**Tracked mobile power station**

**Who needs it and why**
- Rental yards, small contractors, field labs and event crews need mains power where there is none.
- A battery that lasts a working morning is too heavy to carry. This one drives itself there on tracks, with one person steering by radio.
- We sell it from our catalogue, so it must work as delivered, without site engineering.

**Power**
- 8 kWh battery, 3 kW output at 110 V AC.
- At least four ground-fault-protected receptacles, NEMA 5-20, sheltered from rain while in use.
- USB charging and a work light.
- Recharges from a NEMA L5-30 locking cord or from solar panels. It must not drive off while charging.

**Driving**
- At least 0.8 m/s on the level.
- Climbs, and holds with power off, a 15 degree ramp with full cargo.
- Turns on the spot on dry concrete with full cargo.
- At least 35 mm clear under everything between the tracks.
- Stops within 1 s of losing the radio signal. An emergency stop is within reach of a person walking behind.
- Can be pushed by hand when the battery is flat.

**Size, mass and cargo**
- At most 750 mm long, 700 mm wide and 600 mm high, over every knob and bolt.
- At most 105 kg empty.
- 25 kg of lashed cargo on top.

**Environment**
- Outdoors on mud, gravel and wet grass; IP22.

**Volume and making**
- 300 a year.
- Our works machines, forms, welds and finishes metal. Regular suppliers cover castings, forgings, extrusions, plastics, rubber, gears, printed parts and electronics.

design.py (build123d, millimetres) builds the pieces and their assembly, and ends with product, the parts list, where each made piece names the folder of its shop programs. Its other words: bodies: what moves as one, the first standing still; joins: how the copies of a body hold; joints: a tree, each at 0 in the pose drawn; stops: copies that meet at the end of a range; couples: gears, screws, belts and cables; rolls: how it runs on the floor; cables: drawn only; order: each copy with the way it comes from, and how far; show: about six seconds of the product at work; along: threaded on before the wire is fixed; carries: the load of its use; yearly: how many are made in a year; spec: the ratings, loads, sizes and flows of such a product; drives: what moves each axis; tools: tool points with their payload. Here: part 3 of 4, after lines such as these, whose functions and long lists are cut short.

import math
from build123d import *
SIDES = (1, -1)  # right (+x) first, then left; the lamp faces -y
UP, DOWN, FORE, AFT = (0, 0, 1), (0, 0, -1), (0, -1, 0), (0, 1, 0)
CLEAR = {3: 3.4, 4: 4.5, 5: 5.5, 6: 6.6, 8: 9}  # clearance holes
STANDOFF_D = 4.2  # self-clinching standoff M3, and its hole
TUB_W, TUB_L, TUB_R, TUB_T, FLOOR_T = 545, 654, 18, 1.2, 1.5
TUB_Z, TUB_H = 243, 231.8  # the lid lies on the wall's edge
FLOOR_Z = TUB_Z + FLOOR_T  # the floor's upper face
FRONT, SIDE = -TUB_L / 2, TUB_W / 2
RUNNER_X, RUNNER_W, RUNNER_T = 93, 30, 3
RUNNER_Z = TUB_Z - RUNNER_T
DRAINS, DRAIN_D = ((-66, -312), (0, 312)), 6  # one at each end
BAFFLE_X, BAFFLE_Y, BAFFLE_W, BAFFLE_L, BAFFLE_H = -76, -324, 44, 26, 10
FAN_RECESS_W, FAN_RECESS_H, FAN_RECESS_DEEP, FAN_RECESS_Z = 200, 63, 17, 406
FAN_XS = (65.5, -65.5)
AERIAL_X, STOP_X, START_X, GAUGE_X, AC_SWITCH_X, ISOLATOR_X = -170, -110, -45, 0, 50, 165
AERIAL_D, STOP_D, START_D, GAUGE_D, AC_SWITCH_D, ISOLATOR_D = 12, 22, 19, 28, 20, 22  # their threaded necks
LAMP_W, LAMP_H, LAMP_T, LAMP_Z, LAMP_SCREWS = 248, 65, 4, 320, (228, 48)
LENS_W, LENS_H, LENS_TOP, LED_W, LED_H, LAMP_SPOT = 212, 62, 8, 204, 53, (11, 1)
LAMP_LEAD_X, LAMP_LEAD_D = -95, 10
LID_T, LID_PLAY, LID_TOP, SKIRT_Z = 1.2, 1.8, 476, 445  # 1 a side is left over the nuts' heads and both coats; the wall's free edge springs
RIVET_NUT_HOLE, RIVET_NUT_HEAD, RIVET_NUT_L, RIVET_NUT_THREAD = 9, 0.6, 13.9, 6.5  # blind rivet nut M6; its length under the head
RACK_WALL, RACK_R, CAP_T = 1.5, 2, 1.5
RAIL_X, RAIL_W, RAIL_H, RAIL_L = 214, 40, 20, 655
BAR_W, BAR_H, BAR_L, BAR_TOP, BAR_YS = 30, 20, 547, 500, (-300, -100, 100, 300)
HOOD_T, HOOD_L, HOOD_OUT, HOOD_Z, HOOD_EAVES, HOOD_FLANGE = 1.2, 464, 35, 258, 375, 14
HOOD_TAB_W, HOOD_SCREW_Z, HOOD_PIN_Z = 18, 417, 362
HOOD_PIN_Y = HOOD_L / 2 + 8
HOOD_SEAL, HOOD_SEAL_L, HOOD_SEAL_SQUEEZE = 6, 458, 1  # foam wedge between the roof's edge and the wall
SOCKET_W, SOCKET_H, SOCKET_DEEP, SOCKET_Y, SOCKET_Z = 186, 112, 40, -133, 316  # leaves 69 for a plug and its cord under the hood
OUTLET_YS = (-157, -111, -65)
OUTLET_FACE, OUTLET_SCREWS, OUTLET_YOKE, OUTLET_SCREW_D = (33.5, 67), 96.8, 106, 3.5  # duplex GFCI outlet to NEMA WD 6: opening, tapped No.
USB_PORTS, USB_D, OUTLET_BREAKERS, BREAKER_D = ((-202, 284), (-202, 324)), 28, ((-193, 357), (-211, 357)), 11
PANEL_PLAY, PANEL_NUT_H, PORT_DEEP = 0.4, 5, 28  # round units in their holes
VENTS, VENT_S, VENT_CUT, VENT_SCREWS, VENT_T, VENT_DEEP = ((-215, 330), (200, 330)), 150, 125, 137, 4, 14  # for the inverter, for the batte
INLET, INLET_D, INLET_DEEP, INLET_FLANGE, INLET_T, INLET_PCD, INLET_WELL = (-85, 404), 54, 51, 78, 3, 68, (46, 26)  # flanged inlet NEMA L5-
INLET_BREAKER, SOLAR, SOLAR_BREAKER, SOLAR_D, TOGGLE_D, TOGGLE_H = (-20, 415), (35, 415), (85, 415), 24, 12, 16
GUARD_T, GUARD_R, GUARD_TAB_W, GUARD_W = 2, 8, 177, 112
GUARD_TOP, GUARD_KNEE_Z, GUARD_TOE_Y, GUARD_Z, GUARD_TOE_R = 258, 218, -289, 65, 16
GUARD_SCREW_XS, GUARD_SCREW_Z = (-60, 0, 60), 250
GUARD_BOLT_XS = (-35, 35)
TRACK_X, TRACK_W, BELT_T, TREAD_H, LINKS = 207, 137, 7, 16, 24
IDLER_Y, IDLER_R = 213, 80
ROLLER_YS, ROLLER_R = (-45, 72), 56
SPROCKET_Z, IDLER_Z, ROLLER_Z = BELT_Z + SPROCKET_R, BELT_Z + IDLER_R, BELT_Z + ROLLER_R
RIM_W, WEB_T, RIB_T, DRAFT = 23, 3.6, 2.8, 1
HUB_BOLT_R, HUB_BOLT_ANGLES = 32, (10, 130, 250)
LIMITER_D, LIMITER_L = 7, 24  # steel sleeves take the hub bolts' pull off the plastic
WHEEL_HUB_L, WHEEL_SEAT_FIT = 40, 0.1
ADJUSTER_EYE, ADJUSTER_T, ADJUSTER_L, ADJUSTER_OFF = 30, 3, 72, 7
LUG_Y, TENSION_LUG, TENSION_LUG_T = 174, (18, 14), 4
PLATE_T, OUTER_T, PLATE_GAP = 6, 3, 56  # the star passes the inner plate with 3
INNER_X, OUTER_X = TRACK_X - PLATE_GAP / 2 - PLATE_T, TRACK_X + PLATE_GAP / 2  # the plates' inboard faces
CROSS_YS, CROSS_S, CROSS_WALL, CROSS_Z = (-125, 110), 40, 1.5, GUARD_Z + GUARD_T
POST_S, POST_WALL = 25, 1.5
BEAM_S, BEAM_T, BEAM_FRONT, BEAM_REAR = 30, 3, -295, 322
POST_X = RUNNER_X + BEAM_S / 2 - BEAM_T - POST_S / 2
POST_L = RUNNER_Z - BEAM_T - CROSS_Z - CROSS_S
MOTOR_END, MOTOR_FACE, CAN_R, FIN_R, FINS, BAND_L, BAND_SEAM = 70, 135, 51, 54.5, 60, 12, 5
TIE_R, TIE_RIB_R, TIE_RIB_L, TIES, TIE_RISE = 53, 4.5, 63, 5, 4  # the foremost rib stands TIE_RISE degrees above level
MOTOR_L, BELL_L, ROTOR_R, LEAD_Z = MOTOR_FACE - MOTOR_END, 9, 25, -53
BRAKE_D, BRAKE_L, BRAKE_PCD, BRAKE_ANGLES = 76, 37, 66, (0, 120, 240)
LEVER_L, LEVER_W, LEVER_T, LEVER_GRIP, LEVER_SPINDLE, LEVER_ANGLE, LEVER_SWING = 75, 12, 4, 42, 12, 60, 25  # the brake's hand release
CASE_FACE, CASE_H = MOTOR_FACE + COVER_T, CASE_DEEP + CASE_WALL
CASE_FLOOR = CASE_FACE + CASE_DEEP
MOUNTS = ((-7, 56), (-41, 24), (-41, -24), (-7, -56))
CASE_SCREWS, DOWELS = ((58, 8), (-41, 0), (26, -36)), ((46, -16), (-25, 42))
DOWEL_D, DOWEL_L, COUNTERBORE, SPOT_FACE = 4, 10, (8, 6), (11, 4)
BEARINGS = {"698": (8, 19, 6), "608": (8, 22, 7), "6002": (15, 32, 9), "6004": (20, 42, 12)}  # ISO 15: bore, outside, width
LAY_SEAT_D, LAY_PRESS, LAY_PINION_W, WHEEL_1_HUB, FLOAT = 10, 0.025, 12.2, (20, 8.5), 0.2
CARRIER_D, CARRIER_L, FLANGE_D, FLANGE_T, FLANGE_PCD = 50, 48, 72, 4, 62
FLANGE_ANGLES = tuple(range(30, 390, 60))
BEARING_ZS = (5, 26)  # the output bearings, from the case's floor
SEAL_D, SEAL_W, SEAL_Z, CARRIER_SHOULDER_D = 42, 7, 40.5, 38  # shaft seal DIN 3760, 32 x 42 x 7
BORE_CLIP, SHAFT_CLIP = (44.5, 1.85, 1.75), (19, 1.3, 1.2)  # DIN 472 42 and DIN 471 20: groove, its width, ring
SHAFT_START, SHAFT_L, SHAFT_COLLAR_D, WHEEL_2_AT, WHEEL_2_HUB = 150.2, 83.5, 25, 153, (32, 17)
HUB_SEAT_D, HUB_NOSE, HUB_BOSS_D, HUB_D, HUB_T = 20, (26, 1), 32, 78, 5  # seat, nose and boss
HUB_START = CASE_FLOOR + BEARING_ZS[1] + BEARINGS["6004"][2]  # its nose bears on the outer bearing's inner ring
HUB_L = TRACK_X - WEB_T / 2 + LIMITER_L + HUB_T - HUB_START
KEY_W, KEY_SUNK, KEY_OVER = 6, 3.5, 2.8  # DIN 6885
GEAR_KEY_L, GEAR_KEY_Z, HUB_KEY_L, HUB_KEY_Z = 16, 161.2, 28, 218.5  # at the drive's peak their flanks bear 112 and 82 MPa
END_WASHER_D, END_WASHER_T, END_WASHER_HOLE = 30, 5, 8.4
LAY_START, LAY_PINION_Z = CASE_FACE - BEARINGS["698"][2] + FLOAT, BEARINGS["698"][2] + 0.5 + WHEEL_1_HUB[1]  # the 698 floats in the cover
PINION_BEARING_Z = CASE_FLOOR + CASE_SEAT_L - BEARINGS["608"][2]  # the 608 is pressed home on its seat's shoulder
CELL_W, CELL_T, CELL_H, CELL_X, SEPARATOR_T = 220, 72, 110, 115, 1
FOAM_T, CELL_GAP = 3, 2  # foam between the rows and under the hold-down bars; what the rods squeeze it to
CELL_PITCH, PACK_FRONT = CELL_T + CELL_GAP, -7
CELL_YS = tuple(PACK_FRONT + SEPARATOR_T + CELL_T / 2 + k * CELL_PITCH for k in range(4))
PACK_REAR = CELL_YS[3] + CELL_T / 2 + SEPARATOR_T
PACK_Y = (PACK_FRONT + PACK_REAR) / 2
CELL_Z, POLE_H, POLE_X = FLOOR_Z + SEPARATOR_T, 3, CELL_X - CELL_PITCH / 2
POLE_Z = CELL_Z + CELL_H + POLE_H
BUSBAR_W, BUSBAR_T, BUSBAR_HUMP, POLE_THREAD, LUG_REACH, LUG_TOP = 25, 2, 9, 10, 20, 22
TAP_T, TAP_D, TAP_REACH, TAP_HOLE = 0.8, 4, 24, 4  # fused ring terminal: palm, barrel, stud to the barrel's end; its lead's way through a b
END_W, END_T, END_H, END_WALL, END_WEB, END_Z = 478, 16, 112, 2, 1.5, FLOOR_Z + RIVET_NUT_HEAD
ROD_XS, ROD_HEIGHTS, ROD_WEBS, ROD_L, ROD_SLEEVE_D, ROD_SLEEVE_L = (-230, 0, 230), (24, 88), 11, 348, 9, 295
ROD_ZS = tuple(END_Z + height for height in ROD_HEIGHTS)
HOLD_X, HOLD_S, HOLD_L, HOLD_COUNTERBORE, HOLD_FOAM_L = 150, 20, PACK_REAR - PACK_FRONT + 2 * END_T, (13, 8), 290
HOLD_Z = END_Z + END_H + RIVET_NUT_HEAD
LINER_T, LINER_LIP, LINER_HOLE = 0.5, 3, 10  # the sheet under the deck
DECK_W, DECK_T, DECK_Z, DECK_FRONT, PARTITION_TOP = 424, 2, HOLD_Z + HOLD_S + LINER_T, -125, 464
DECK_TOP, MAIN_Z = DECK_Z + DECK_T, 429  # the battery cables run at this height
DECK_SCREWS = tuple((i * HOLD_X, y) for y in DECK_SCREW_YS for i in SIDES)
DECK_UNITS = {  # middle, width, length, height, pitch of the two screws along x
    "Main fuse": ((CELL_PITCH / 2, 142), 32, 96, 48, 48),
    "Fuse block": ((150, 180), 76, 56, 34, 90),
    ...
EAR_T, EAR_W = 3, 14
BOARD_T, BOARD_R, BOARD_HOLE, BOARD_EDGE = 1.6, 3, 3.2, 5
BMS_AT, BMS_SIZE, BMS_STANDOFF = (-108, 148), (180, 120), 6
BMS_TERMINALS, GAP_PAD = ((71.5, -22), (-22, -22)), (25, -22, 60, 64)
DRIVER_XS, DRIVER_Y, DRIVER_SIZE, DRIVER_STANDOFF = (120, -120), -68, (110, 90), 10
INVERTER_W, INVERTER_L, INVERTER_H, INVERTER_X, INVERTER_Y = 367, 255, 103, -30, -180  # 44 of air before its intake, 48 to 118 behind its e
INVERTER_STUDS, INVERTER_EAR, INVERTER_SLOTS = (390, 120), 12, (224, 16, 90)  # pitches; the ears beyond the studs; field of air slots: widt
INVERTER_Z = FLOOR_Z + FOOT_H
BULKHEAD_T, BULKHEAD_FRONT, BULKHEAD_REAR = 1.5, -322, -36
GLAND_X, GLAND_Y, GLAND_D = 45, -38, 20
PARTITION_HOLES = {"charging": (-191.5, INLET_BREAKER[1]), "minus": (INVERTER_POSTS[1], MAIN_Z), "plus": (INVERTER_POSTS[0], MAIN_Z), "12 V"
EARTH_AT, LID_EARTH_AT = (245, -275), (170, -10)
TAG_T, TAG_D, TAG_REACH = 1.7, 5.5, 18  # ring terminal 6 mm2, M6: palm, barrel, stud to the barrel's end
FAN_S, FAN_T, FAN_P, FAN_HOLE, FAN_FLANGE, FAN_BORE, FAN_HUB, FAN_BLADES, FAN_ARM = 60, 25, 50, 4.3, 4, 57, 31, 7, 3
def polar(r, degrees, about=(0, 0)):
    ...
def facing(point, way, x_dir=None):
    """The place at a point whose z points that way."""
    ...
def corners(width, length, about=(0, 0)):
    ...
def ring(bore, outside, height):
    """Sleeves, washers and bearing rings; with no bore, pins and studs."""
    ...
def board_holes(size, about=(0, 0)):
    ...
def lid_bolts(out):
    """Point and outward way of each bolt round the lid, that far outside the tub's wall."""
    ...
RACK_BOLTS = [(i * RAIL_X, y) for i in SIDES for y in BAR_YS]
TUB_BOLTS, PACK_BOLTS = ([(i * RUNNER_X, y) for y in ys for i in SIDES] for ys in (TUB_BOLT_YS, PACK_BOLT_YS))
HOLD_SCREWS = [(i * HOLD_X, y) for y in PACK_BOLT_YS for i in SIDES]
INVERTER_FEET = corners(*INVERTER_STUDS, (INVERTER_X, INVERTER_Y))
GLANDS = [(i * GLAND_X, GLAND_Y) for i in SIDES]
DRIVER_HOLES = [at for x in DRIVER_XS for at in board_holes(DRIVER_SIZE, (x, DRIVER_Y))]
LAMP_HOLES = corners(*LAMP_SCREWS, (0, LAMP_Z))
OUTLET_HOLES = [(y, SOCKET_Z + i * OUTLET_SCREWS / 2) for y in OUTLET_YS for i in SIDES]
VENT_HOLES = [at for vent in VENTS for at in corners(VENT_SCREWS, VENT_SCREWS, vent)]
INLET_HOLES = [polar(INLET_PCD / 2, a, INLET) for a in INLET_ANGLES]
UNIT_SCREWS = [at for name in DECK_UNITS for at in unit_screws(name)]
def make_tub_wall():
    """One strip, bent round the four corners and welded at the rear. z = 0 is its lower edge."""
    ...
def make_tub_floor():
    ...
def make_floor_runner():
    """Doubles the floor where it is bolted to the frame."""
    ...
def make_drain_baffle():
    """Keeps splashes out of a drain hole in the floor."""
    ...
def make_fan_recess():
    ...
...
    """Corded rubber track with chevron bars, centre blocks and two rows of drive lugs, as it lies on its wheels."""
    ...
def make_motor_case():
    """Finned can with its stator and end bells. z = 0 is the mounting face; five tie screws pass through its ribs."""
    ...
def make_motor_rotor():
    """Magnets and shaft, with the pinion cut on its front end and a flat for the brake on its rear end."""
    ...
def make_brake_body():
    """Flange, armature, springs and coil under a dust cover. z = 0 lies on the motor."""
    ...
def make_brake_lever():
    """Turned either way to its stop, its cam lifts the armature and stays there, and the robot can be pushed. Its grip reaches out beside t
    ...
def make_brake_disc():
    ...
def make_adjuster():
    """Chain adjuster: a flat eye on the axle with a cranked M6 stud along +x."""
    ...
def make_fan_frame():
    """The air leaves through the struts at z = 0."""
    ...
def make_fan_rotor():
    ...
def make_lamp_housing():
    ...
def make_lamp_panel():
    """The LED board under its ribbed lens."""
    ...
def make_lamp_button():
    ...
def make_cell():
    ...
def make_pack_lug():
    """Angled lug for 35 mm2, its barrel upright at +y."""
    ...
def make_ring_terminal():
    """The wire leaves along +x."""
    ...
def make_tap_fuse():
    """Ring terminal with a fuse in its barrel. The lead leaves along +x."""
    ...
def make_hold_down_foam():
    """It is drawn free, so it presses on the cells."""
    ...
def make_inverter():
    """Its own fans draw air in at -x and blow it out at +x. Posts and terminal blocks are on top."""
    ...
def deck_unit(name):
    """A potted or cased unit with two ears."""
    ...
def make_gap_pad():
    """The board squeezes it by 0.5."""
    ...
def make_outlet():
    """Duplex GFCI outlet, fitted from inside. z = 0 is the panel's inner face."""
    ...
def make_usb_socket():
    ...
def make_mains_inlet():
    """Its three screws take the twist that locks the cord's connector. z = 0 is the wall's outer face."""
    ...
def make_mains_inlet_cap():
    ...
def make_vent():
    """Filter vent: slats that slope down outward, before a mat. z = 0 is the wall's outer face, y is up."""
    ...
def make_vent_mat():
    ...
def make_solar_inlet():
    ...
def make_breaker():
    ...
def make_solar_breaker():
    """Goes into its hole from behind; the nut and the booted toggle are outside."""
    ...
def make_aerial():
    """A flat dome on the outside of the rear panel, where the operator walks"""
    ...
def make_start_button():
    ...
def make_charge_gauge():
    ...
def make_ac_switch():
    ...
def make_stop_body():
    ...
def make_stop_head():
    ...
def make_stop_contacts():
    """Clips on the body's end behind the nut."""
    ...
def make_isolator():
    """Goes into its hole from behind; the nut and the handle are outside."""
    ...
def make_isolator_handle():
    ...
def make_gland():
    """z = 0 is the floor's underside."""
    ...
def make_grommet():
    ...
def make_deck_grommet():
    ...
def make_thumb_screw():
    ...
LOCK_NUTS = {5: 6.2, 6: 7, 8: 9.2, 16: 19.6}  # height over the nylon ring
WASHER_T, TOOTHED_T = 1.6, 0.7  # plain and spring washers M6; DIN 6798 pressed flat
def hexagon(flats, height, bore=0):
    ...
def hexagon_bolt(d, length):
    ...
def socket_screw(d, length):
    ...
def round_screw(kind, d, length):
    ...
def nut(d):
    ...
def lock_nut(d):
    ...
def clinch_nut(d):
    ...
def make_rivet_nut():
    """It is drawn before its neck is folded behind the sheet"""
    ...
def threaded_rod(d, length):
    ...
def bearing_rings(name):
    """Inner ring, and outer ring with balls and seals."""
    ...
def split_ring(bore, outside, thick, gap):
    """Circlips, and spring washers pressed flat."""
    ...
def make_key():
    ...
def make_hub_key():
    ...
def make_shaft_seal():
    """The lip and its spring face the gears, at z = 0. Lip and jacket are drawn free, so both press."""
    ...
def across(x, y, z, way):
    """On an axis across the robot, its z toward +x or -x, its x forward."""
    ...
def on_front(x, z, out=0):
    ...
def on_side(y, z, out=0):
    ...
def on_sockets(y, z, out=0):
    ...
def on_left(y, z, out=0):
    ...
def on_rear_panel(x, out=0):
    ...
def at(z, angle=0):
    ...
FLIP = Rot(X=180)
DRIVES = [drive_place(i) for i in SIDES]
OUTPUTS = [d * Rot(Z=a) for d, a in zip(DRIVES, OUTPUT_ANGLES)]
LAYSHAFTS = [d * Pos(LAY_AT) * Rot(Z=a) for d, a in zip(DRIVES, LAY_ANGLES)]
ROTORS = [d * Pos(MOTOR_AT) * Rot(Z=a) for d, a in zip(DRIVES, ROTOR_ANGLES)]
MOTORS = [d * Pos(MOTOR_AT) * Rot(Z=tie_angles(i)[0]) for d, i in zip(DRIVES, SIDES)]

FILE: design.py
BRAKES = [m * at(MOTOR_END) * FLIP * Rot(Z=a) for m, a in zip(MOTORS, (0, -BRAKE_ANGLES[1]))]  # the left one goes one screw round, so that both levers stand up
OUTPUT_BEARINGS = [s * at(CASE_FLOOR + z) for s in OUTPUTS for z in BEARING_ZS]
IDLERS = [(i * TRACK_X, IDLER_Y, IDLER_Z) for i in SIDES]
ROLLERS = [(i * TRACK_X, y, ROLLER_Z) for i in SIDES for y in ROLLER_YS]
IDLER_ENDS = [across(*c, math.copysign(1, c[0]) * way) for c in IDLERS for way in SIDES]  # outward, then inward
ROLLER_ENDS = [across(*c, math.copysign(1, c[0]) * way) for c in ROLLERS for way in SIDES]
IDLER_FACES, ROLLER_FACES = ([end * at(PLATE_GAP / 2 + (PLATE_T if k % 2 else OUTER_T)) for k, end in enumerate(ends)] for ends in (IDLER_ENDS, ROLLER_ENDS))
LUG_OFF = IDLER_Y - LUG_Y
FANS = [facing((x, FRONT + FAN_RECESS_DEEP + TUB_T, FAN_RECESS_Z), AFT, (-1, 0, 0)) for x in FAN_XS]
FAN_CORNERS = [fan * Pos(c) for fan in FANS for c in corners(FAN_P, FAN_P)]
CELLS = [(i * CELL_X, y) for i in SIDES for y in CELL_YS]
INNER_POLE, OUTER_POLE = CELL_X - POLE_X, CELL_X + POLE_X
POLES = [(x + i * POLE_X, y) for x, y in CELLS for i in SIDES]
BUSBARS = [(i * (INNER_POLE if k % 2 else OUTER_POLE), CELL_YS[k] + CELL_PITCH / 2) for i in SIDES for k in range(3)] + [(0, CELL_YS[3])]
TAPS = [*((-INNER_POLE, CELL_YS[k]) if n % 2 == 0 else (-OUTER_POLE, CELL_YS[k]) for n, k in enumerate((0, 0, 1, 2, 3))),
        *((INNER_POLE, CELL_YS[k]) if n % 2 else (OUTER_POLE, CELL_YS[k]) for n, k in enumerate((2, 1, 0, 0)))]  # from the pack's minus up
TAP_FUSES = [Pos(x, y, POLE_Z + BUSBAR_T) * Rot(Z=180 * (x > math.copysign(CELL_X, x))) for x, y in TAPS]  # each points to its cell's middle
POLE_TOPS = [Pos(*p, POLE_Z + BUSBAR_T + TAP_T * (p in TAPS)) for p in POLES]

END_PLATES = [Pos(0, PACK_FRONT, END_Z), Pos(0, PACK_REAR, END_Z) * Rot(Z=180)]
RODS = [(x, z) for x in ROD_XS for z in ROD_ZS]
ROD_SEATS = [plate * facing((x, -END_T, z - END_Z), FORE) for plate in END_PLATES for x, z in RODS]
BMS_Z, DRIVER_Z = DECK_Z + BMS_STANDOFF, DECK_Z + DRIVER_STANDOFF
HUB_BOLTS = [s * Pos(polar(HUB_BOLT_R, a)) for s in OUTPUTS for a in HUB_BOLT_ANGLES]
EARTHS = [Pos(*EARTH_AT, FLOOR_Z), Pos(*LID_EARTH_AT, LID_TOP - LID_T) * FLIP]  # on the bare inner faces of floor and lid
EARTH_TAGS = [EARTHS[e] * at(TOOTHED_T + k * TAG_T, 90 + 90 * k) for e, k in ((0, 0), (0, 1), (0, 2), (1, 0))]  # from lid, inverter and inlet; on the lid


def fitted_nut(d):
    """The thin nut that comes with a panel unit."""
    return hexagon(round(1.12 * d + 3), PANEL_NUT_H if d > 12 else 2.5, d)


if __name__ == "__main__":
    runner, rail, crossbar, rail_cap, crossbar_cap = make_floor_runner(), make_rail(), make_crossbar(), make_rail_cap(), make_crossbar_cap()
    inner_plate, outer_plate, tension_lug, cross_tube, post = make_inner_plate(), make_outer_plate(), make_tension_lug(), make_cross_tube(), make_post()
    track, sprocket, idler, roller, idler_bush, roller_bush = make_track(), make_sprocket(), make_idler(), make_roller(), make_idler_bush(), make_roller_bush()
    gear_case, carrier, output_shaft, layshaft = make_gear_case(), make_bearing_carrier(), make_output_shaft(), make_layshaft()
    first_gear, output_gear, hub, key, hub_key, seal, adjuster = make_first_gear(), make_output_gear(), make_hub(), make_key(), make_hub_key(), make_shaft_seal(), make_adjuster()
    motor_case, motor_rotor, brake_body, brake_disc, brake_lever = make_motor_case(), make_motor_rotor(), make_brake_body(), make_brake_disc(), make_brake_lever()
    fan_frame, fan_rotor, cell, separator, busbar, pack_lug = make_fan_frame(), make_fan_rotor(), make_cell(), make_separator(), make_busbar(), make_pack_lug()
    end_plate, inverter_foot, drive_board, outlet, usb_socket, gland = make_end_plate(), make_inverter_foot(), make_drive_board(), make_outlet(), make_usb_socket(), make_gland()
    cell_pad, hold_down_bar, hold_down_foam, tap_fuse = make_cell_pad(), make_hold_down_bar(), make_hold_down_foam(), make_tap_fuse()
    baffle, vent, vent_mat, deck_grommet = make_drain_baffle(), make_vent(), make_vent_mat(), make_deck_grommet()
    rings_698, rings_608, rings_6002, rings_6004 = (bearing_rings(name) for name in BEARINGS)
    nuts, lock_nuts, clinch_m4, clinch_m6 = {d: nut(d) for d in (3, 6)}, {d: lock_nut(d) for d in LOCK_NUTS}, clinch_nut(4), clinch_nut(6)
    washer_m5, washer_m6, end_washer = ring(5.3, 10, 1), ring(6.4, 12, WASHER_T), make_end_washer()
    large_washer, spring_washer, toothed_washer = ring(6.4, 18, WASHER_T), split_ring(6.1, 11.8, WASHER_T, 0.5), ring(6.4, 11, TOOTHED_T)
    rivet_nut, limiter, rod_sleeve = make_rivet_nut(), ring(CLEAR[5], LIMITER_D, LIMITER_L), ring(6.1, ROD_SLEEVE_D, ROD_SLEEVE_L)
    hood_pin, ring_terminal, breaker, breaker_nut = make_hood_pin(), make_ring_terminal(), make_breaker(), fitted_nut(BREAKER_D)
    hex_screws = {size: hexagon_bolt(*size) for size in ((5, 40), (6, 12), (6, 20), (6, 25), (6, 35), (6, 50), (8, 20), (8, 80))}
    cap_screws = {size: socket_screw(*size) for size in ((4, 30), (4, 45), (4, 70), (6, 30), (6, 40), (16, 100))}
    pan_screws = {size: round_screw("pan", *size) for size in ((3, 6), (3, 30), (OUTLET_SCREW_D, 6.4), (4, 8), (4, 10), (4, 12))}
    button_screws = {size: round_screw("button", *size) for size in ((4, 8), (4, 12))}
    dowel, tie_rod, floor_stud, earth_stud = ring(0, DOWEL_D, 16), threaded_rod(6, ROD_L), ring(0, 6, 25), ring(0, 6, 16)
    bms_standoff, driver_standoff = ring(3, STANDOFF_D, BMS_STANDOFF), ring(3, STANDOFF_D, DRIVER_STANDOFF)
    bore_clip, shaft_clip = split_ring(37, BORE_CLIP[0], BORE_CLIP[2], 3), split_ring(SHAFT_CLIP[0], 25, SHAFT_CLIP[2], 3)
    usb_nut, gland_nut, rack_sleeve, guard_sleeve = fitted_nut(USB_D), fitted_nut(GLAND_D), make_rack_sleeve(), make_guard_sleeve()

    assembly = Compound(children=[
        # Frame
        *[Plane.YZ.offset(i * (INNER_X + PLATE_T / 2) - PLATE_T / 2).location * inner_plate for i in SIDES],  # Inner plate
        *[Plane.YZ.offset(i * (OUTER_X + OUTER_T / 2) - OUTER_T / 2).location * outer_plate for i in SIDES],  # Outer plate
        *[face * Pos(LUG_OFF, 0) * Rot(90, 90, 0) * tension_lug for face in IDLER_FACES],  # Tension lug
        *[Pos(0, y, CROSS_Z + CROSS_S / 2) * cross_tube for y in CROSS_YS],  # Cross tube
        *[Pos(i * POST_X, y, CROSS_Z + CROSS_S + POST_L / 2) * post for i in SIDES for y in CROSS_YS],  # Post
        facing((0, CROSS_YS[0] - POST_S / 2, CROSS_Z + CROSS_S), FORE, (1, 0, 0)) * make_splash_plate(),  # Splash plate-1
        *[Pos(x, CROSS_YS[0], CROSS_Z + CROSS_WALL) * guard_sleeve for x in GUARD_BOLT_XS],  # Guard sleeve
        Pos(RUNNER_X + BEAM_S / 2, 0, RUNNER_Z) * make_right_beam(),  # Right beam-1
        Pos(-RUNNER_X - BEAM_S / 2, 0, RUNNER_Z) * make_left_beam(),  # Left beam-1
        # Gear motors
        *[d * at(CASE_FACE) * gear_case for d in DRIVES],  # Gear case
        DRIVES[0] * at(MOTOR_FACE) * make_right_gear_cover(),  # Right gear cover-1
        DRIVES[1] * at(MOTOR_FACE) * make_left_gear_cover(),  # Left gear cover-1
        *[d * Pos(*p, CASE_FACE + DOWEL_L - 16) * dowel for d in DRIVES for p in DOWELS],  # Dowel
        *[d * Pos(*p, INNER_X - COUNTERBORE[1]) * cap_screws[4, 30] for d in DRIVES for p in CASE_SCREWS],  # Case screw
        *[d * at(CASE_FLOOR) * carrier for d in DRIVES],  # Bearing carrier
        *[d * Pos(*polar(FLANGE_PCD / 2, a), INNER_X + FLANGE_T) * button_screws[4, 12] for d in DRIVES for a in FLANGE_ANGLES],  # Carrier screw
        *[d * at(CASE_FLOOR + SEAL_Z) * seal for d in DRIVES],  # Shaft seal
        *[d * at(CASE_FLOOR + BEARING_ZS[0] - BORE_CLIP[2]) * bore_clip for d in DRIVES],  # Bore circlip
        *[place * rings_6004[0] for place in OUTPUT_BEARINGS],  # Output bearing inner ring
        *[place * rings_6004[1] for place in OUTPUT_BEARINGS],  # Output bearing outer ring
        *[s * at(SHAFT_START) * output_shaft for s in OUTPUTS],  # Output shaft
        *[s * Pos(HUB_SEAT_D / 2 - KEY_SUNK, 0, GEAR_KEY_Z) * key for s in OUTPUTS],  # Key
        *[s * Pos(HUB_SEAT_D / 2 - KEY_SUNK, 0, HUB_KEY_Z) * hub_key for s in OUTPUTS],  # Hub key
        *[s * at(WHEEL_2_AT) * output_gear for s in OUTPUTS],  # Output gear
        *[s * at(WHEEL_2_AT - SHAFT_CLIP[2]) * shaft_clip for s in OUTPUTS],  # Shaft circlip
        *[s * at(LAY_START) * layshaft for s in LAYSHAFTS],  # Layshaft
        *[s * at(LAY_START + LAY_PINION_Z - WHEEL_1_HUB[1]) * first_gear for s in LAYSHAFTS],  # First gear
        *[s * at(LAY_START) * rings_698[0] for s in LAYSHAFTS],  # Layshaft bearing inner ring
        *[s * at(LAY_START) * rings_698[1] for s in LAYSHAFTS],  # Layshaft bearing outer ring
        *[s * at(PINION_BEARING_Z) * rings_608[0] for s in LAYSHAFTS],  # Layshaft pinion bearing inner ring
        *[s * at(PINION_BEARING_Z) * rings_608[1] for s in LAYSHAFTS],  # Layshaft pinion bearing outer ring
        *[m * at(MOTOR_FACE) * motor_case for m in MOTORS],  # Motor case
        *[r * at(MOTOR_FACE) * motor_rotor for r in ROTORS],  # Motor rotor
        *[m * at(MOTOR_FACE - TIE_RIB_L, k * 360 / TIES) * Pos(TIE_R, 0) * FLIP * cap_screws[4, 70] for m in MOTORS for k in range(TIES)],  # Motor screw
        *[b * brake_body for b in BRAKES],  # Brake body
        *[b * Rot(Z=LEVER_ANGLE) * brake_lever for b in BRAKES],  # Brake lever
        *[r * at(MOTOR_END) * FLIP * brake_disc for r in ROTORS],  # Brake disc
        *[m * Pos(*polar(BRAKE_PCD / 2, a), MOTOR_END - BRAKE_L) * FLIP * cap_screws[4, 45] for m in MOTORS for a in BRAKE_ANGLES],  # Brake screw
        *[d * Pos(*m, MOTOR_FACE + SPOT_FACE[1]) * FLIP * cap_screws[6, 40] for d in DRIVES for m in MOUNTS],  # Mount screw
        # Wheels and tracks
        *[s * at(TRACK_X) * sprocket for s in OUTPUTS],  # Sprocket
        *[s * at(HUB_START) * hub for s in OUTPUTS],  # Hub
        *[b * at(HUB_START + HUB_L) * hex_screws[5, 40] for b in HUB_BOLTS],  # Hub bolt
        *[b * at(TRACK_X - WEB_T / 2) * limiter for b in HUB_BOLTS],  # Hub sleeve
        *[b * at(TRACK_X - WEB_T / 2) * FLIP * washer_m5 for b in HUB_BOLTS],  # Hub washer
        *[b * at(TRACK_X - WEB_T / 2 - 1) * FLIP * lock_nuts[5] for b in HUB_BOLTS],  # Hub nut
        *[s * at(HUB_START + HUB_L) * end_washer for s in OUTPUTS],  # End washer
        *[s * at(HUB_START + HUB_L + END_WASHER_T) * hex_screws[8, 20] for s in OUTPUTS],  # End bolt
        *[end * idler for end in IDLER_ENDS[::2]],  # Idler
        *[end * idler_bush for end in IDLER_ENDS],  # Idler bush
        *[end * at(WHEEL_HUB_L / 2 - BEARINGS["6004"][2]) * rings_6004[0] for end in IDLER_ENDS],  # Idler bearing inner ring
        *[end * at(WHEEL_HUB_L / 2 - BEARINGS["6004"][2]) * rings_6004[1] for end in IDLER_ENDS],  # Idler bearing outer ring
        *[face * adjuster for face in IDLER_FACES],  # Adjuster
        *[face * Pos(LUG_OFF, 0, ADJUSTER_OFF) * Rot(Y=90 * j) * at(TENSION_LUG_T / 2, 30) * nuts[6] for face in IDLER_FACES for j in SIDES],  # Tension nut
        *[face * at(ADJUSTER_T) * cap_screws[16, 100] for face in IDLER_FACES[::2]],  # Idler bolt
        *[face * at(ADJUSTER_T, 30) * lock_nuts[16] for face in IDLER_FACES[1::2]],  # Idler nut
        *[end * roller for end in ROLLER_ENDS[::2]],  # Roller
        *[end * roller_bush for end in ROLLER_ENDS],  # Roller bush
        *[end * at(WHEEL_HUB_L / 2 - BEARINGS["6002"][2]) * rings_6002[0] for end in ROLLER_ENDS],  # Roller bearing inner ring
        *[end * at(WHEEL_HUB_L / 2 - BEARINGS["6002"][2]) * rings_6002[1] for end in ROLLER_ENDS],  # Roller bearing outer ring
        *[face * hex_screws[8, 80] for face in ROLLER_FACES[::2]],  # Roller bolt
        *[face * lock_nuts[8] for face in ROLLER_FACES[1::2]],  # Roller nut
        *[Pos(i * TRACK_X, 0, 0) * track for i in SIDES],  # Track
        # Tub
        at(TUB_Z) * make_tub_wall(),  # Tub wall-1
        at(TUB_Z) * make_tub_floor(),  # Tub floor-1
        *[Pos(i * RUNNER_X, 0, RUNNER_Z) * runner for i in SIDES],  # Floor runner
        Pos(BAFFLE_X, BAFFLE_Y, RUNNER_Z) * baffle,  # Drain baffle-1
        Pos(DRAINS[1][0], -BAFFLE_Y, TUB_Z - BAFFLE_H) * FLIP * baffle,  # Drain baffle-2
        on_front(0, FAN_RECESS_Z, -FAN_RECESS_DEEP) * make_fan_recess(),  # Fan recess-1
        on_rear_panel(0) * make_switch_recess(),  # Switch recess-1
        on_sockets(SOCKET_Y, SOCKET_Z) * make_socket_recess(),  # Socket recess-1
        *[facing(*bolt) * rivet_nut for bolt in lid_bolts(0)],  # Lid nut
        on_side(0, HOOD_SCREW_Z, -TUB_T) * FLIP * clinch_m6,  # Hood nut-1
        *[on_side(j * HOOD_PIN_Y, HOOD_PIN_Z) * hood_pin for j in SIDES],  # Hood pin
        *[on_front(*p, -TUB_T) * FLIP * clinch_m4 for p in LAMP_HOLES + [(x, GUARD_SCREW_Z) for x in GUARD_SCREW_XS]],  # Front nut
        *[on_left(*p, -TUB_T) * FLIP * clinch_m4 for p in VENT_HOLES + INLET_HOLES],  # Side nut
        *[Pos(*p, TUB_Z) * floor_stud for p in INVERTER_FEET],  # Floor stud
        *[Pos(*p, FLOOR_Z) * hex_screws[8, 20] for p in TUB_BOLTS],  # Tub bolt
        *[Pos(*p, RUNNER_Z - BEAM_T) * FLIP * at(0, 30) * lock_nuts[8] for p in TUB_BOLTS],  # Tub nut
        Pos(0, FRONT, GUARD_Z) * make_guard(),  # Guard-1
        *[on_front(x, GUARD_SCREW_Z, GUARD_T) * button_screws[4, 8] for x in GUARD_SCREW_XS],  # Guard screw
        *[Pos(x, CROSS_YS[0], GUARD_Z) * FLIP * hex_screws[6, 50] for x in GUARD_BOLT_XS],  # Guard bolt
        *[Pos(x, CROSS_YS[0], CROSS_Z + CROSS_S) * lock_nuts[6] for x in GUARD_BOLT_XS],  # Guard nut
        Pos(SIDE, 0, HOOD_Z) * make_hood(),  # Hood-1
        Pos(SIDE, 0, HOOD_Z) * make_hood_seal(),  # Hood seal-1
        on_side(0, HOOD_SCREW_Z, HOOD_T) * make_thumb_screw(),  # Hood screw-1
        # Lid and rack
        at(LID_TOP - LID_T) * make_lid_top(),  # Lid top-1
        at(SKIRT_Z) * make_lid_skirt(),  # Lid skirt-1
        *[Pos(*p, LID_TOP - LID_T) * FLIP * clinch_m6 for p in RACK_BOLTS],  # Rack nut
        *[facing(*bolt) * washer_m6 for bolt in lid_bolts(LID_PLAY + LID_T)],  # Lid washer
        *[facing(*bolt) * hex_screws[6, 20] for bolt in lid_bolts(LID_PLAY + LID_T + WASHER_T)],  # Lid bolt
        *[Pos(i * RAIL_X, 0, LID_TOP + RAIL_H / 2) * rail for i in SIDES],  # Rail
        *[Pos(0, y, BAR_TOP - BAR_H / 2) * crossbar for y in BAR_YS],  # Crossbar
        *[facing((i * RAIL_X, j * RAIL_L / 2, LID_TOP + RAIL_H / 2), (0, j, 0), (1, 0, 0)) * rail_cap for i in SIDES for j in SIDES],  # Rail cap
        *[across(i * BAR_L / 2, y, BAR_TOP - BAR_H / 2, i) * crossbar_cap for y in BAR_YS for i in SIDES],  # Crossbar cap
        *[Pos(*p, LID_TOP + RACK_WALL) * rack_sleeve for p in RACK_BOLTS],  # Rack sleeve
        *[Pos(*p, BAR_TOP) * washer_m6 for p in RACK_BOLTS],  # Rack washer
        *[Pos(*p, BAR_TOP + WASHER_T) * hex_screws[6, 35] for p in RACK_BOLTS],  # Rack bolt
        # Air and lamp
        *[on_left(*p) * vent for p in VENTS],  # Vent
        *[on_left(*p) * vent_mat for p in VENTS],  # Vent mat
        *[on_left(*p, VENT_T) * pan_screws[4, 10] for p in VENT_HOLES],  # Vent screw
        *[fan * fan_frame for fan in FANS],  # Fan frame
        *[fan * fan_rotor for fan in FANS],  # Fan rotor
        *[c * at(-TUB_T) * FLIP * pan_screws[3, 30] for c in FAN_CORNERS],  # Fan screw
        *[c * at(FAN_T) * nuts[3] for c in FAN_CORNERS],  # Fan nut
        on_front(0, LAMP_Z) * make_lamp_housing(),  # Lamp housing-1
        on_front(0, LAMP_Z) * make_lamp_panel(),  # Lamp LED panel-1
        on_front(-LAMP_SCREWS[0] / 2, LAMP_Z, LAMP_T - 2) * make_lamp_button(),  # Lamp button-1
        *[on_front(*p, LAMP_T - LAMP_SPOT[1]) * pan_screws[4, 10] for p in LAMP_HOLES],  # Lamp screw
        on_front(LAMP_LEAD_X, LAMP_Z) * FLIP * make_grommet(),  # Lamp grommet-1
        # Battery
        Pos(0, PACK_Y, FLOOR_Z) * make_pack_liner(),  # Pack liner-1
        *[Pos(x, y, CELL_Z) * Rot(Z=180 * (k % 2 == 0)) * cell for k, (x, y) in enumerate(CELLS)],  # Cell
        *[facing((0, y, CELL_Z), FORE, (1, 0, 0)) * separator for y in (PACK_FRONT + SEPARATOR_T, PACK_REAR)],  # Separator
        *[facing((0, y + (CELL_PITCH + FOAM_T) / 2, CELL_Z), FORE, (1, 0, 0)) * cell_pad for y in CELL_YS[:3]],  # Cell pad
        *[place * end_plate for place in END_PLATES],  # End plate
        *[facing((x, PACK_Y - ROD_L / 2, z), FORE) * tie_rod for x, z in RODS],  # Tie rod
        *[seat * large_washer for seat in ROD_SEATS],  # Tie washer
        *[seat * at(WASHER_T) * lock_nuts[6] for seat in ROD_SEATS],  # Tie nut
        *[facing((x, PACK_Y - ROD_SLEEVE_L / 2, z), AFT) * rod_sleeve for x, z in RODS],  # Rod sleeve
        *[Pos(*p, END_Z + END_H) * rivet_nut for p in HOLD_SCREWS],  # Hold-down nut
        *[Pos(i * HOLD_X, PACK_Y, HOLD_Z) * hold_down_bar for i in SIDES],  # Hold-down bar
        *[Pos(i * HOLD_X, PACK_Y, HOLD_Z) * hold_down_foam for i in SIDES],  # Hold-down foam
        *[Pos(*p, HOLD_Z + HOLD_S - HOLD_COUNTERBORE[1]) * washer_m6 for p in HOLD_SCREWS],  # Hold-down washer
        *[Pos(*p, HOLD_Z + HOLD_S - HOLD_COUNTERBORE[1] + WASHER_T) * cap_screws[6, 30] for p in HOLD_SCREWS],  # Hold-down screw
        *[Pos(*p, END_Z) * FLIP * rivet_nut for p in PACK_BOLTS],  # Pack nut
        *[Pos(*p, RUNNER_Z - BEAM_T) * FLIP * large_washer for p in PACK_BOLTS],  # Pack washer
        *[Pos(*p, RUNNER_Z - BEAM_T - WASHER_T) * FLIP * hex_screws[6, 25] for p in PACK_BOLTS],  # Pack bolt
        *[Pos(x, y, POLE_Z) * Rot(Z=90 * (x != 0)) * busbar for x, y in BUSBARS],  # Busbar
        *[Pos(i * INNER_POLE, CELL_YS[0], POLE_Z) * Rot(Z=180) * pack_lug for i in SIDES],  # Pack lug
        *[place * tap_fuse for place in TAP_FUSES],  # Tap fuse
        *[top * spring_washer for top in POLE_TOPS],  # Pole washer
        *[top * at(WASHER_T) * hex_screws[6, 12] for top in POLE_TOPS],  # Pole bolt
        # Deck
        at(DECK_Z) * make_deck(),  # Deck-1
        at(DECK_Z - LINER_T) * make_deck_liner(),  # Deck liner-1
        *[Pos(*p, DECK_TOP) * pan_screws[4, 12] for p in DECK_SCREWS],  # Deck screw
        *[Pos(*p, DECK_TOP) * deck_grommet for p in GLANDS],  # Deck grommet
        *[facing((x, DECK_FRONT, z), FORE) * deck_grommet for x, z in PARTITION_HOLES.values()],  # Partition grommet
        *[Pos(*p, DECK_Z) * FLIP * clinch_m4 for p in UNIT_SCREWS],  # Unit nut
        *[Pos(*p, DECK_TOP + EAR_T) * pan_screws[4, 8] for p in UNIT_SCREWS],  # Unit screw
        Pos(*DECK_UNITS["Main fuse"][0], DECK_TOP) * deck_unit("Main fuse"),  # Main fuse-1
        Pos(*DECK_UNITS["Fuse block"][0], DECK_TOP) * deck_unit("Fuse block"),  # Fuse block-1
        Pos(*DECK_UNITS["Contactor"][0], DECK_TOP) * deck_unit("Contactor"),  # Contactor-1
        Pos(*DECK_UNITS["Precharge resistor"][0], DECK_TOP) * deck_unit("Precharge resistor"),  # Precharge resistor-1
        Pos(*DECK_UNITS["Converter"][0], DECK_TOP) * deck_unit("Converter"),  # Converter-1
        Pos(*DECK_UNITS["Receiver"][0], DECK_TOP) * deck_unit("Receiver"),  # Receiver-1
        *[Pos(*p, DECK_Z) * bms_standoff for p in board_holes(BMS_SIZE, BMS_AT)],  # BMS standoff
        Pos(*BMS_AT, DECK_TOP) * Pos(GAP_PAD[:2]) * make_gap_pad(),  # Gap pad-1
        Pos(*BMS_AT, BMS_Z) * make_bms_board(),  # BMS board-1
        *[Pos(*p, BMS_Z + BOARD_T) * pan_screws[3, 6] for p in board_holes(BMS_SIZE, BMS_AT)],  # BMS screw
        *[Pos(*p, DECK_Z) * driver_standoff for p in DRIVER_HOLES],  # Driver standoff
        *[Pos(x, DRIVER_Y, DRIVER_Z) * drive_board for x in DRIVER_XS],  # Drive board
        *[Pos(*p, DRIVER_Z + BOARD_T) * pan_screws[3, 6] for p in DRIVER_HOLES],  # Driver screw
        # Front bay
        *[Pos(*p, TUB_Z) * FLIP * gland for p in GLANDS],  # Gland
        *[Pos(*p, FLOOR_Z) * gland_nut for p in GLANDS],  # Gland nut
        *[e * at(-sheet) * earth_stud for e, sheet in zip(EARTHS, (FLOOR_T, LID_T))],  # Earth stud
        *[e * toothed_washer for e in EARTHS],  # Earth lock washer
        *[tag * ring_terminal for tag in EARTH_TAGS],  # Earth terminal
        *[tag * at(TAG_T) * nuts[6] for tag in EARTH_TAGS[2:]],  # Earth nut

        *[Pos(INVERTER_X + i * INVERTER_STUDS[0] / 2, INVERTER_Y, FLOOR_Z) * inverter_foot for i in SIDES],  # Inverter foot
        Pos(INVERTER_X, INVERTER_Y, INVERTER_Z) * make_inverter(),  # Inverter-1
        Pos(INVERTER_X - INVERTER_W / 2, 0, INVERTER_Z + EAR_T) * make_bulkhead(),  # Bulkhead-1
        *[Pos(x, y, INVERTER_Z + EAR_T + BULKHEAD_T * (x < 0)) * lock_nuts[6] for x, y in INVERTER_FEET],  # Inverter nut
        # Sockets under the hood
        *[on_sockets(y, SOCKET_Z, -TUB_T) * outlet for y in OUTLET_YS],  # Outlet
        *[on_sockets(*p) * pan_screws[OUTLET_SCREW_D, 6.4] for p in OUTLET_HOLES],  # Outlet screw
        *[on_sockets(*p) * breaker for p in OUTLET_BREAKERS],  # Outlet breaker
        *[on_sockets(*p, -TUB_T) * FLIP * breaker_nut for p in OUTLET_BREAKERS],  # Outlet breaker nut
        *[on_sockets(*p) * usb_socket for p in USB_PORTS],  # USB socket
        *[on_sockets(*p, -TUB_T) * FLIP * usb_nut for p in USB_PORTS],  # USB nut
        # Charging, on the left
        on_left(*INLET) * make_mains_inlet(),  # Mains inlet-1
        on_left(*INLET, INLET_T) * make_mains_inlet_cap(),  # Mains inlet cap-1
        *[on_left(*p, INLET_T) * pan_screws[4, 10] for p in INLET_HOLES],  # Mains inlet screw
        on_left(*INLET_BREAKER) * breaker,  # Inlet breaker-1
        on_left(*INLET_BREAKER, -TUB_T) * FLIP * breaker_nut,  # Inlet breaker nut-1
        on_left(*SOLAR) * make_solar_inlet(),  # Solar inlet-1
        on_left(*SOLAR, -TUB_T) * FLIP * fitted_nut(SOLAR_D),  # Solar inlet nut-1
        on_left(*SOLAR_BREAKER) * make_solar_breaker(),  # Solar breaker-1
        on_left(*SOLAR_BREAKER) * fitted_nut(TOGGLE_D),  # Solar breaker nut-1
        # Rear panel
        on_rear_panel(STOP_X) * make_stop_body(),  # Stop button body-1
        on_rear_panel(STOP_X) * make_stop_head(),  # Stop button head-1
        on_rear_panel(STOP_X, -TUB_T) * FLIP * fitted_nut(STOP_D),  # Stop button nut-1
        on_rear_panel(STOP_X) * make_stop_contacts(),  # Stop button contacts-1
        on_rear_panel(ISOLATOR_X) * make_isolator(),  # Isolator-1
        on_rear_panel(ISOLATOR_X) * fitted_nut(ISOLATOR_D),  # Isolator nut-1
        on_rear_panel(ISOLATOR_X) * make_isolator_handle(),  # Isolator handle-1
        on_rear_panel(START_X) * make_start_button(),  # Start button-1
        on_rear_panel(START_X, -TUB_T) * FLIP * fitted_nut(START_D),  # Start button nut-1
        on_rear_panel(GAUGE_X) * make_charge_gauge(),  # Charge gauge-1
        on_rear_panel(GAUGE_X, -TUB_T) * FLIP * fitted_nut(GAUGE_D),  # Charge gauge nut-1
        on_rear_panel(AC_SWITCH_X) * make_ac_switch(),  # AC switch-1
        on_rear_panel(AC_SWITCH_X, -TUB_T) * FLIP * fitted_nut(AC_SWITCH_D),  # AC switch nut-1
        on_rear_panel(AERIAL_X) * make_aerial(),  # Aerial-1
        on_rear_panel(AERIAL_X, -TUB_T) * FLIP * fitted_nut(AERIAL_D),  # Aerial nut-1
    ])


# ================================================================ The product
GREEN, GREY, BLACK = "#a8c84e paint", "#454c66 paint", "black paint"
SHEET, STEEL, ALLOY, NYLON = "steel DC01", "mild steel S235", "aluminium 6061-T6", "PA6-GF30"
MADE = {
    (SHEET, GREEN): ("Tub wall", "Tub floor", "Drain baffle", "Fan recess", "Switch recess", "Socket recess", "Hood", "Guard"),
    (STEEL, GREEN): ("Floor runner", "Hood pin"),
    (SHEET, GREY): ("Lid top", "Lid skirt", "Rail cap", "Crossbar cap"),
    (STEEL, GREY): ("Rail", "Crossbar", "Rack sleeve"),
    ("structural steel S355", BLACK): ("Inner plate", "Outer plate", "Tension lug"),
    (STEEL, BLACK): ("Cross tube", "Guard sleeve", "Post", "Right beam", "Left beam"),
    (SHEET, BLACK): ("Splash plate",),
    (NYLON, "black plastic"): ("Sprocket", "Idler", "Roller"),
    ("free-cutting steel 11SMnPb30", "zinc steel"): ("Idler bush", "Roller bush"),
    ("steel C45", "blackened steel"): ("Hub",),
    ("alloy steel 42CrMo4", "steel"): ("Output shaft",),
    ("case-hardening steel 16MnCr5", "steel"): ("Layshaft", "First gear", "Output gear"),
    (ALLOY, "aluminium"): ("Gear case", "Right gear cover", "Left gear cover", "Bearing carrier"),
    ("aluminium 6063-T6", "aluminium"): ("End plate", "Inverter foot"),
    ("aluminium 5052-H32", "aluminium"): ("Deck", "Bulkhead"),
    ("PC V0", "white plastic"): ("Separator", "Pack liner", "Deck liner"),
    ("foam", "dark grey rubber"): ("Cell pad",),
    ("phenolic laminate", "brown plastic"): ("Hold-down bar",),
    ("copper", "tin"): ("Busbar",),
    ("FR4", "green plastic"): ("BMS board", "Drive board"),
    ("structural steel S355", "blackened steel"): ("End washer",),
}
# Screws in tapped holes, sheet nuts and the fans' plain nuts get threadlocker, which also seals those that lead into tub or gear case.
# Pole bolts, earth nuts and the thumb screw stay dry. Tightening, as the seats bear it: idler bolts 50 N m, end bolts 15, lid and pack bolts 6, hub bolts 4.
STANDARD = {
    "ISO4017 M5x40": ("Hub bolt",), "ISO4017 M6x12": ("Pole bolt",), "ISO4017 M6x20": ("Lid bolt",), "ISO4017 M6x25": ("Pack bolt",),
    "ISO4017 M6x35": ("Rack bolt",), "ISO4017 M6x50": ("Guard bolt",),
    "ISO4017 M8x20": ("End bolt", "Tub bolt"), "ISO4017 M8x80": ("Roller bolt",),
    "ISO4762 M4x30": ("Case screw",), "ISO4762 M4x45": ("Brake screw",), "ISO4762 M4x70": ("Motor screw",),
    "ISO4762 M6x30": ("Hold-down screw",), "ISO4762 M6x40": ("Mount screw",), "ISO4762 M16x100": ("Idler bolt",),
    "ISO7045 M3x6": ("BMS screw", "Driver screw"), "ISO7045 M3x30": ("Fan screw",), "ISO7045 M4x8": ("Unit screw",), "ISO7045 M4x12": ("Deck screw",),
    "ISO7045 M4x10": ("Lamp screw", "Vent screw", "Mains inlet screw"), "ISO7380 M4x8": ("Guard screw",), "ISO7380 M4x12": ("Carrier screw",),
    "ISO4032 M3": ("Fan nut",), "ISO4032 M6": ("Tension nut", "Earth nut"),
    "ISO7040 M5": ("Hub nut",), "ISO7040 M6": ("Guard nut", "Tie nut", "Inverter nut"), "ISO7040 M8": ("Roller nut", "Tub nut"), "ISO7040 M16": ("Idler nut",),
    "ISO7089 M5": ("Hub washer",), "ISO7089 M6": ("Lid washer", "Rack washer", "Hold-down washer"), "ISO2338 4x16": ("Dowel",), f"ROD M6x{ROD_L}": ("Tie rod",),
    "CLINCH M4": ("Front nut", "Side nut", "Unit nut"), "CLINCH M6": ("Hood nut", "Rack nut"),
    "STUD M6x25": ("Floor stud",), "STUD M6x16": ("Earth stud",),
    f"STANDOFF M3x{BMS_STANDOFF}": ("BMS standoff",), f"STANDOFF M3x{DRIVER_STANDOFF}": ("Driver standoff",),
    "BEARING 608": ("Layshaft pinion bearing inner ring", "Layshaft pinion bearing outer ring"),
    "BEARING 698": ("Layshaft bearing inner ring", "Layshaft bearing outer ring"), "BEARING 6002": ("Roller bearing inner ring", "Roller bearing outer ring"),
    "BEARING 6004": ("Output bearing inner ring", "Output bearing outer ring", "Idler bearing inner ring", "Idler bearing outer ring"),
}
BLACKENED = ("Hub bolt", "End bolt", "Roller bolt", "Idler bolt")


def unit(name, material, finish, grams, *threads):
    return {"bought": name, "material": material, "finish": finish, "grams": grams, **({"threads": list(threads)} if threads else {})}


def thread(male, d, pitch, start, end):
    return {"male": male, "d": d, "pitch": pitch, "from": list(start), "to": list(end)}


def with_nut(piece, name, finish, grams, d, pitch, start, end):
    """A panel unit and the nut that comes with it."""
    return {piece: unit(name, "PA6", finish, grams, thread(True, d, pitch, (0, 0, start), (0, 0, end))),
            f"{piece.removesuffix(' socket').removesuffix(' body')} nut": unit(f"panel nut M{d} x {pitch}", "PA6", "black plastic", round(d * d / 250, 1), thread(False, d, pitch, (0, 0, 0), (0, 0, PANEL_NUT_H if d > 12 else 2.5)))}


MOTOR = "brushless motor 24 to 36 V, 350 W, 3000 rpm, Hall sensors, pinion shaft m0.8 z12"
BRAKE = "spring-applied brake 0.7 N m, 24 V 11 W, bore 10, 76 x 37, flange, with dust cover and hand release lever"
FAN, LAMP = "brushless motor fan 60 x 60 x 25, closed corners, 12 V 4.8 W, 6800 rpm", "COB LED lamp 248 x 65, 12 V 8 W, with push switch"
STOP, ISOLATOR = "emergency stop button 22 mm, 40 mm head, twist release, 2 NC", "dual-circuit battery isolator switch 2 x 200 A, 48 V"
VENT = "filter vent 150 x 150, cut-out 125, IP54, with its mat and gasket"
INCH_32 = round(25.4 / 32, 2)
BOUGHT = {
    "Track": unit("rubber track 137 x 58.7 x 24 links, corded", "rubber NR", "black rubber", 2500),
    "Motor case": unit(MOTOR, "aluminium", "aluminium", 1600, *[thread(False, 4, 0.7, (*polar(BRAKE_PCD / 2, a), -MOTOR_L), (*polar(BRAKE_PCD / 2, a), 12 - MOTOR_L)) for a in BRAKE_ANGLES]),
    "Motor rotor": unit(MOTOR, "hardened steel", "steel", 550),
    "Brake body": unit(BRAKE, STEEL, "blackened steel", 764),
    "Brake disc": unit(BRAKE, "steel", "blackened steel", 53),
    "Brake lever": unit(BRAKE, "steel", "blackened steel", 68),
    "Adjuster": unit("chain adjuster, eye 16, stud M6", "steel", "zinc steel", 26, thread(True, 6, 1, (ADJUSTER_L, 0, ADJUSTER_OFF), (ADJUSTER_EYE / 2 + 8, 0, ADJUSTER_OFF))),
    "Shaft seal": unit("rotary shaft seal 32 x 42 x 7, type A, nbr", "rubber", "black rubber", 8),
    "Bore circlip": unit("retaining ring for a 42 bore, DIN 472", "spring steel", "blackened steel", 6),
    "Shaft circlip": unit("retaining ring for a 20 shaft, DIN 471", "spring steel", "blackened steel", 2),
    "Key": unit("key 6 x 6 x 16, square ends, DIN 6885 B", "steel C45", "steel", 4.5),
    "Hub key": unit("key 6 x 6 x 28, round ends, DIN 6885 A", "steel C45", "steel", 7.5),
    "Earth lock washer": unit("toothed lock washer DIN 6798 A M6", "spring steel", "zinc steel", 0.4),
    **dict.fromkeys(("Lid nut", "Pack nut", "Hold-down nut"), unit("blind rivet nut M6, reduced head, sheet 0.5-3, steel", "steel", "zinc steel", 3.4,
                                                                   thread(False, 6, 1, (0, 0, RIVET_NUT_THREAD - RIVET_NUT_L), (0, 0, -RIVET_NUT_L)))),
    "Earth terminal": unit("bare ring terminal 6 mm2, M6", "copper", "tin", 2),
    "Tap fuse": unit("ring terminal M6 with a 1 A fuse, 63 V DC, in its barrel", "copper", "tin", 2),
    **dict.fromkeys(("Pack washer", "Tie washer"), unit("large washer ISO 7093 M6", "steel", "zinc steel", 2.8)),
    "Pole washer": unit("spring lock washer M6, DIN 127 B, 6.1 x 11.8 x 1.6", "spring steel", "zinc steel", 0.9),
    "Hub sleeve": unit("compression limiter for M5, 7 x 24", "steel", "zinc steel", 2.8),
    "Rod sleeve": unit(f"insulating tube 6 x 9, cut to {ROD_SLEEVE_L}", "PVC", "black plastic", 13),
    "Hood screw": unit("slotted thumb screw M6 x 10, high head", "stainless steel 304", "stainless steel", 14, thread(True, 6, 1, (0, 0, 0), (0, 0, -10))),
    "Hood seal": unit(f"self-adhesive EPDM foam wedge strip {HOOD_SEAL} x {HOOD_SEAL}, cut to {HOOD_SEAL_L}", "foam", "black rubber", 1.5),
    "Hold-down foam": unit(f"self-adhesive foam tape 20 x 3, cut to {HOLD_FOAM_L}", "foam", "black rubber", 3),
    "Vent": unit(VENT, "PC-ABS V0", "dark grey plastic", 110),
    "Vent mat": unit(VENT, "felt", "white plastic", 4),
    "Fan frame": unit(FAN, "PBT-GF30", "black plastic", 38),
    "Fan rotor": unit(FAN, "PBT-GF30", "dark grey plastic", 26),
    "Lamp housing": unit(LAMP, "PC", "#c9ced8 plastic", 70),
    "Lamp LED panel": unit(LAMP, "PC", "#f2f2c4 plastic", 45),
    "Lamp button": unit(LAMP, "PC", "black plastic", 2),
    "Lamp grommet": unit("rubber cable bush for a 10 mm hole", "rubber", "black rubber", 1),
    **dict.fromkeys(("Deck grommet", "Partition grommet"), unit("rubber cable bush for a 25 mm hole", "rubber", "black rubber", 2)),
    "Cell": unit("prismatic NMC lithium cell 3.66 V 275 Ah, tapped M6 poles", "aluminium", "#2f62b5 plastic", 3900,
                 *[thread(False, 6, 1, (i * POLE_X, 0, CELL_H + POLE_H), (i * POLE_X, 0, CELL_H + POLE_H - POLE_THREAD)) for i in SIDES]),
    "Pack lug": unit("angled cable lug 35 mm2, M6", "copper", "tin", 18),
    "Inverter": unit("inverter-charger 24 to 34 V, 3000 W, 110 V pure sine, with solar input, remote switch input and relay contact 35 V DC 4 A", "aluminium", "aluminium", 5800),
    "Main fuse": unit("class T fuse 200 A, 125 V DC, breaks 20 kA, in its holder", "PBT-GF30 V0", "#c0281e plastic", 190),
    "Fuse block": unit("fuse block 58 V with minus bus: 50 A drive, 10 A converter, 3 A stop circuit", "PBT-GF30 V0", "black plastic", 150),
    "Contactor": unit("DC contactor 80 A, coil 24 to 36 V, with suppressor", "PBT-GF30 V0", "black plastic", 160),
    "Precharge resistor": unit("wirewound resistor 47 ohm 25 W, aluminium case", "aluminium", "aluminium", 15),
    "Converter": unit("DC converter 18 to 36 V in, 12 V 10 A out, start delay 1 s", "aluminium", "aluminium", 130),
    "Receiver": unit("radio receiver 2.4 GHz, 6 channels, 5 V, pulses end 0.2 s after signal loss, with stop contact 35 V DC 4 A, as a set with its two-stick hand transmitter with stop button", "ABS", "dark grey plastic", 25),
    "Gap pad": unit("thermal gap pad 60 x 64 x 4.5, 3 W/mK", "silicone", "light blue rubber", 40),
    "Outlet": unit("duplex GFCI outlet NEMA 5-20R, 125 V 20 A", "PC V0", "white plastic", 115,
                   *[thread(False, OUTLET_SCREW_D, INCH_32, (0, i * OUTLET_SCREWS / 2, 0), (0, i * OUTLET_SCREWS / 2, -4)) for i in SIDES]),
    "Outlet screw": unit("pan head screw No. 6-32 x 1/4 in", "steel", "zinc steel", 0.9, thread(True, OUTLET_SCREW_D, INCH_32, (0, 0, 0), (0, 0, -6.4))),
    **with_nut("Outlet breaker", "push-to-reset breaker 20 A, 125 V", "black plastic", 25, BREAKER_D, 1, -PORT_DEEP, 0),
    **with_nut("Inlet breaker", "push-to-reset breaker 30 A, 125 V, with sealing boot", "black plastic", 25, BREAKER_D, 1, -PORT_DEEP, 0),
    **with_nut("USB socket", "twin USB-A charging socket, 12 V in, 5 V 2 x 2.4 A", "black plastic", 25, USB_D, 1.5, -PORT_DEEP, 0),
    "Mains inlet": unit("flanged mains inlet NEMA L5-30P, 125 V 30 A, with gasket", "PA6", "black plastic", 130),
    "Mains inlet cap": unit("weather cap for a NEMA L5-30 flanged inlet", "rubber", "black rubber", 14),
    **with_nut("Solar inlet", "solar inlet, 2 poles, 250 V DC 30 A, IP67", "black plastic", 25, SOLAR_D, 1.5, -PORT_DEEP, 0),
    **with_nut("Solar breaker", "two-pole DC breaker switch 30 A, 250 V, with sealing boot", "black plastic", 125, TOGGLE_D, 1, 7 - TUB_T, 0),
    **with_nut("Start button", "momentary push button 19 mm, 1 NO, IP67", "stainless steel", 18, START_D, 1, -PORT_DEEP, 0),
    **with_nut("Charge gauge", "battery gauge with display and buzzer, 3.3 V, serial input, IP65", "black plastic", 22, GAUGE_D, 1.5, -PORT_DEEP, 0),
    **with_nut("AC switch", "rocker switch 20 mm, 48 V DC 1 A, IP65", "black plastic", 10, AC_SWITCH_D, 1, -PORT_DEEP, 0),
    **with_nut("Aerial", "puck aerial 2.4 GHz, IP67", "black plastic", 30, AERIAL_D, 1, -10, 0),
    **with_nut("Gland", "cable gland M20 x 1.5, cable 7 to 13 mm, nylon, IP68", "black plastic", 13, GLAND_D, 1.5, -9, 0),
    **with_nut("Stop button body", STOP, "yellow plastic", 20, STOP_D, 1.5, -13, 0),
    "Stop button head": unit(STOP, "PC", "red plastic", 15),
    "Stop button contacts": unit("contact block 2 NC, 48 V DC 2 A, for a 22 mm button", "PA6", "dark grey plastic", 25),
    **with_nut("Isolator", ISOLATOR, "black plastic", 280, ISOLATOR_D, 1.5, 18 - TUB_T, 0),
    "Isolator handle": unit(ISOLATOR, "PA6", "red plastic", 10),
}


def copies(piece, count, first=1):
    return [f"{piece}-{n}" for n in range(first, first + count)]


def nth(k, **counts):
    """The k-th set of copies of each piece, counted from 0; an underscore stands for a space."""
    return [copy for piece, n in counts.items() for copy in copies(piece.replace("_", " "), n, k * n + 1)]


def put(names, way, travel):
    return {"put": [names] if isinstance(names, str) else names, "from": list(way), "travel": travel}


def along(names, *moves):
    return {"put": [names] if isinstance(names, str) else names, "path": [list(move) for move in moves]}


def first(*names):
    return {"put": list(names)}


def group(name, *steps):
    return {"group": name, "steps": list(steps)}


def rings(piece, *numbers):
    return [f"{piece} bearing {which} ring-{n}" for n in numbers for which in ("inner", "outer")]


def hinge(name, point, on="hull", axis=(1, 0, 0)):
    return {"name": name, "type": "hinge", "on": on, "moves": name, "at": list(point), "axis": list(axis)}


def joined(how, names, others):
    """Each copy to one other, or to the others in turn."""
    others = [others] * len(names) if isinstance(others, str) else others
    return [[a, b, how] for a, b in zip(names, others)]


def twice(names, times=2):
    return [name for name in names for _ in range(times)]


def wheel_group(piece, n):
    """A free wheel with its bearings and bushes."""
    way = 1 if (n - 1) // (2 if piece == "Roller" else 1) == 0 else -1
    return group(f"{piece} {n}".lower(), first(f"{piece}-{n}"),
                 *[put(rings(piece, 2 * n - e), (s * way, 0, 0), 15) for e, s in ((1, 1), (0, -1))],
                 *[put(f"{piece} bush-{2 * n - e}", (s * way, 0, 0), 25) for e, s in ((1, 1), (0, -1))])


HANDS = ("right", "left")
bodies, joints, couples, joins, stops, drives, gear_steps, track_steps = {"hull": []}, [], [], [], [], [], [], []
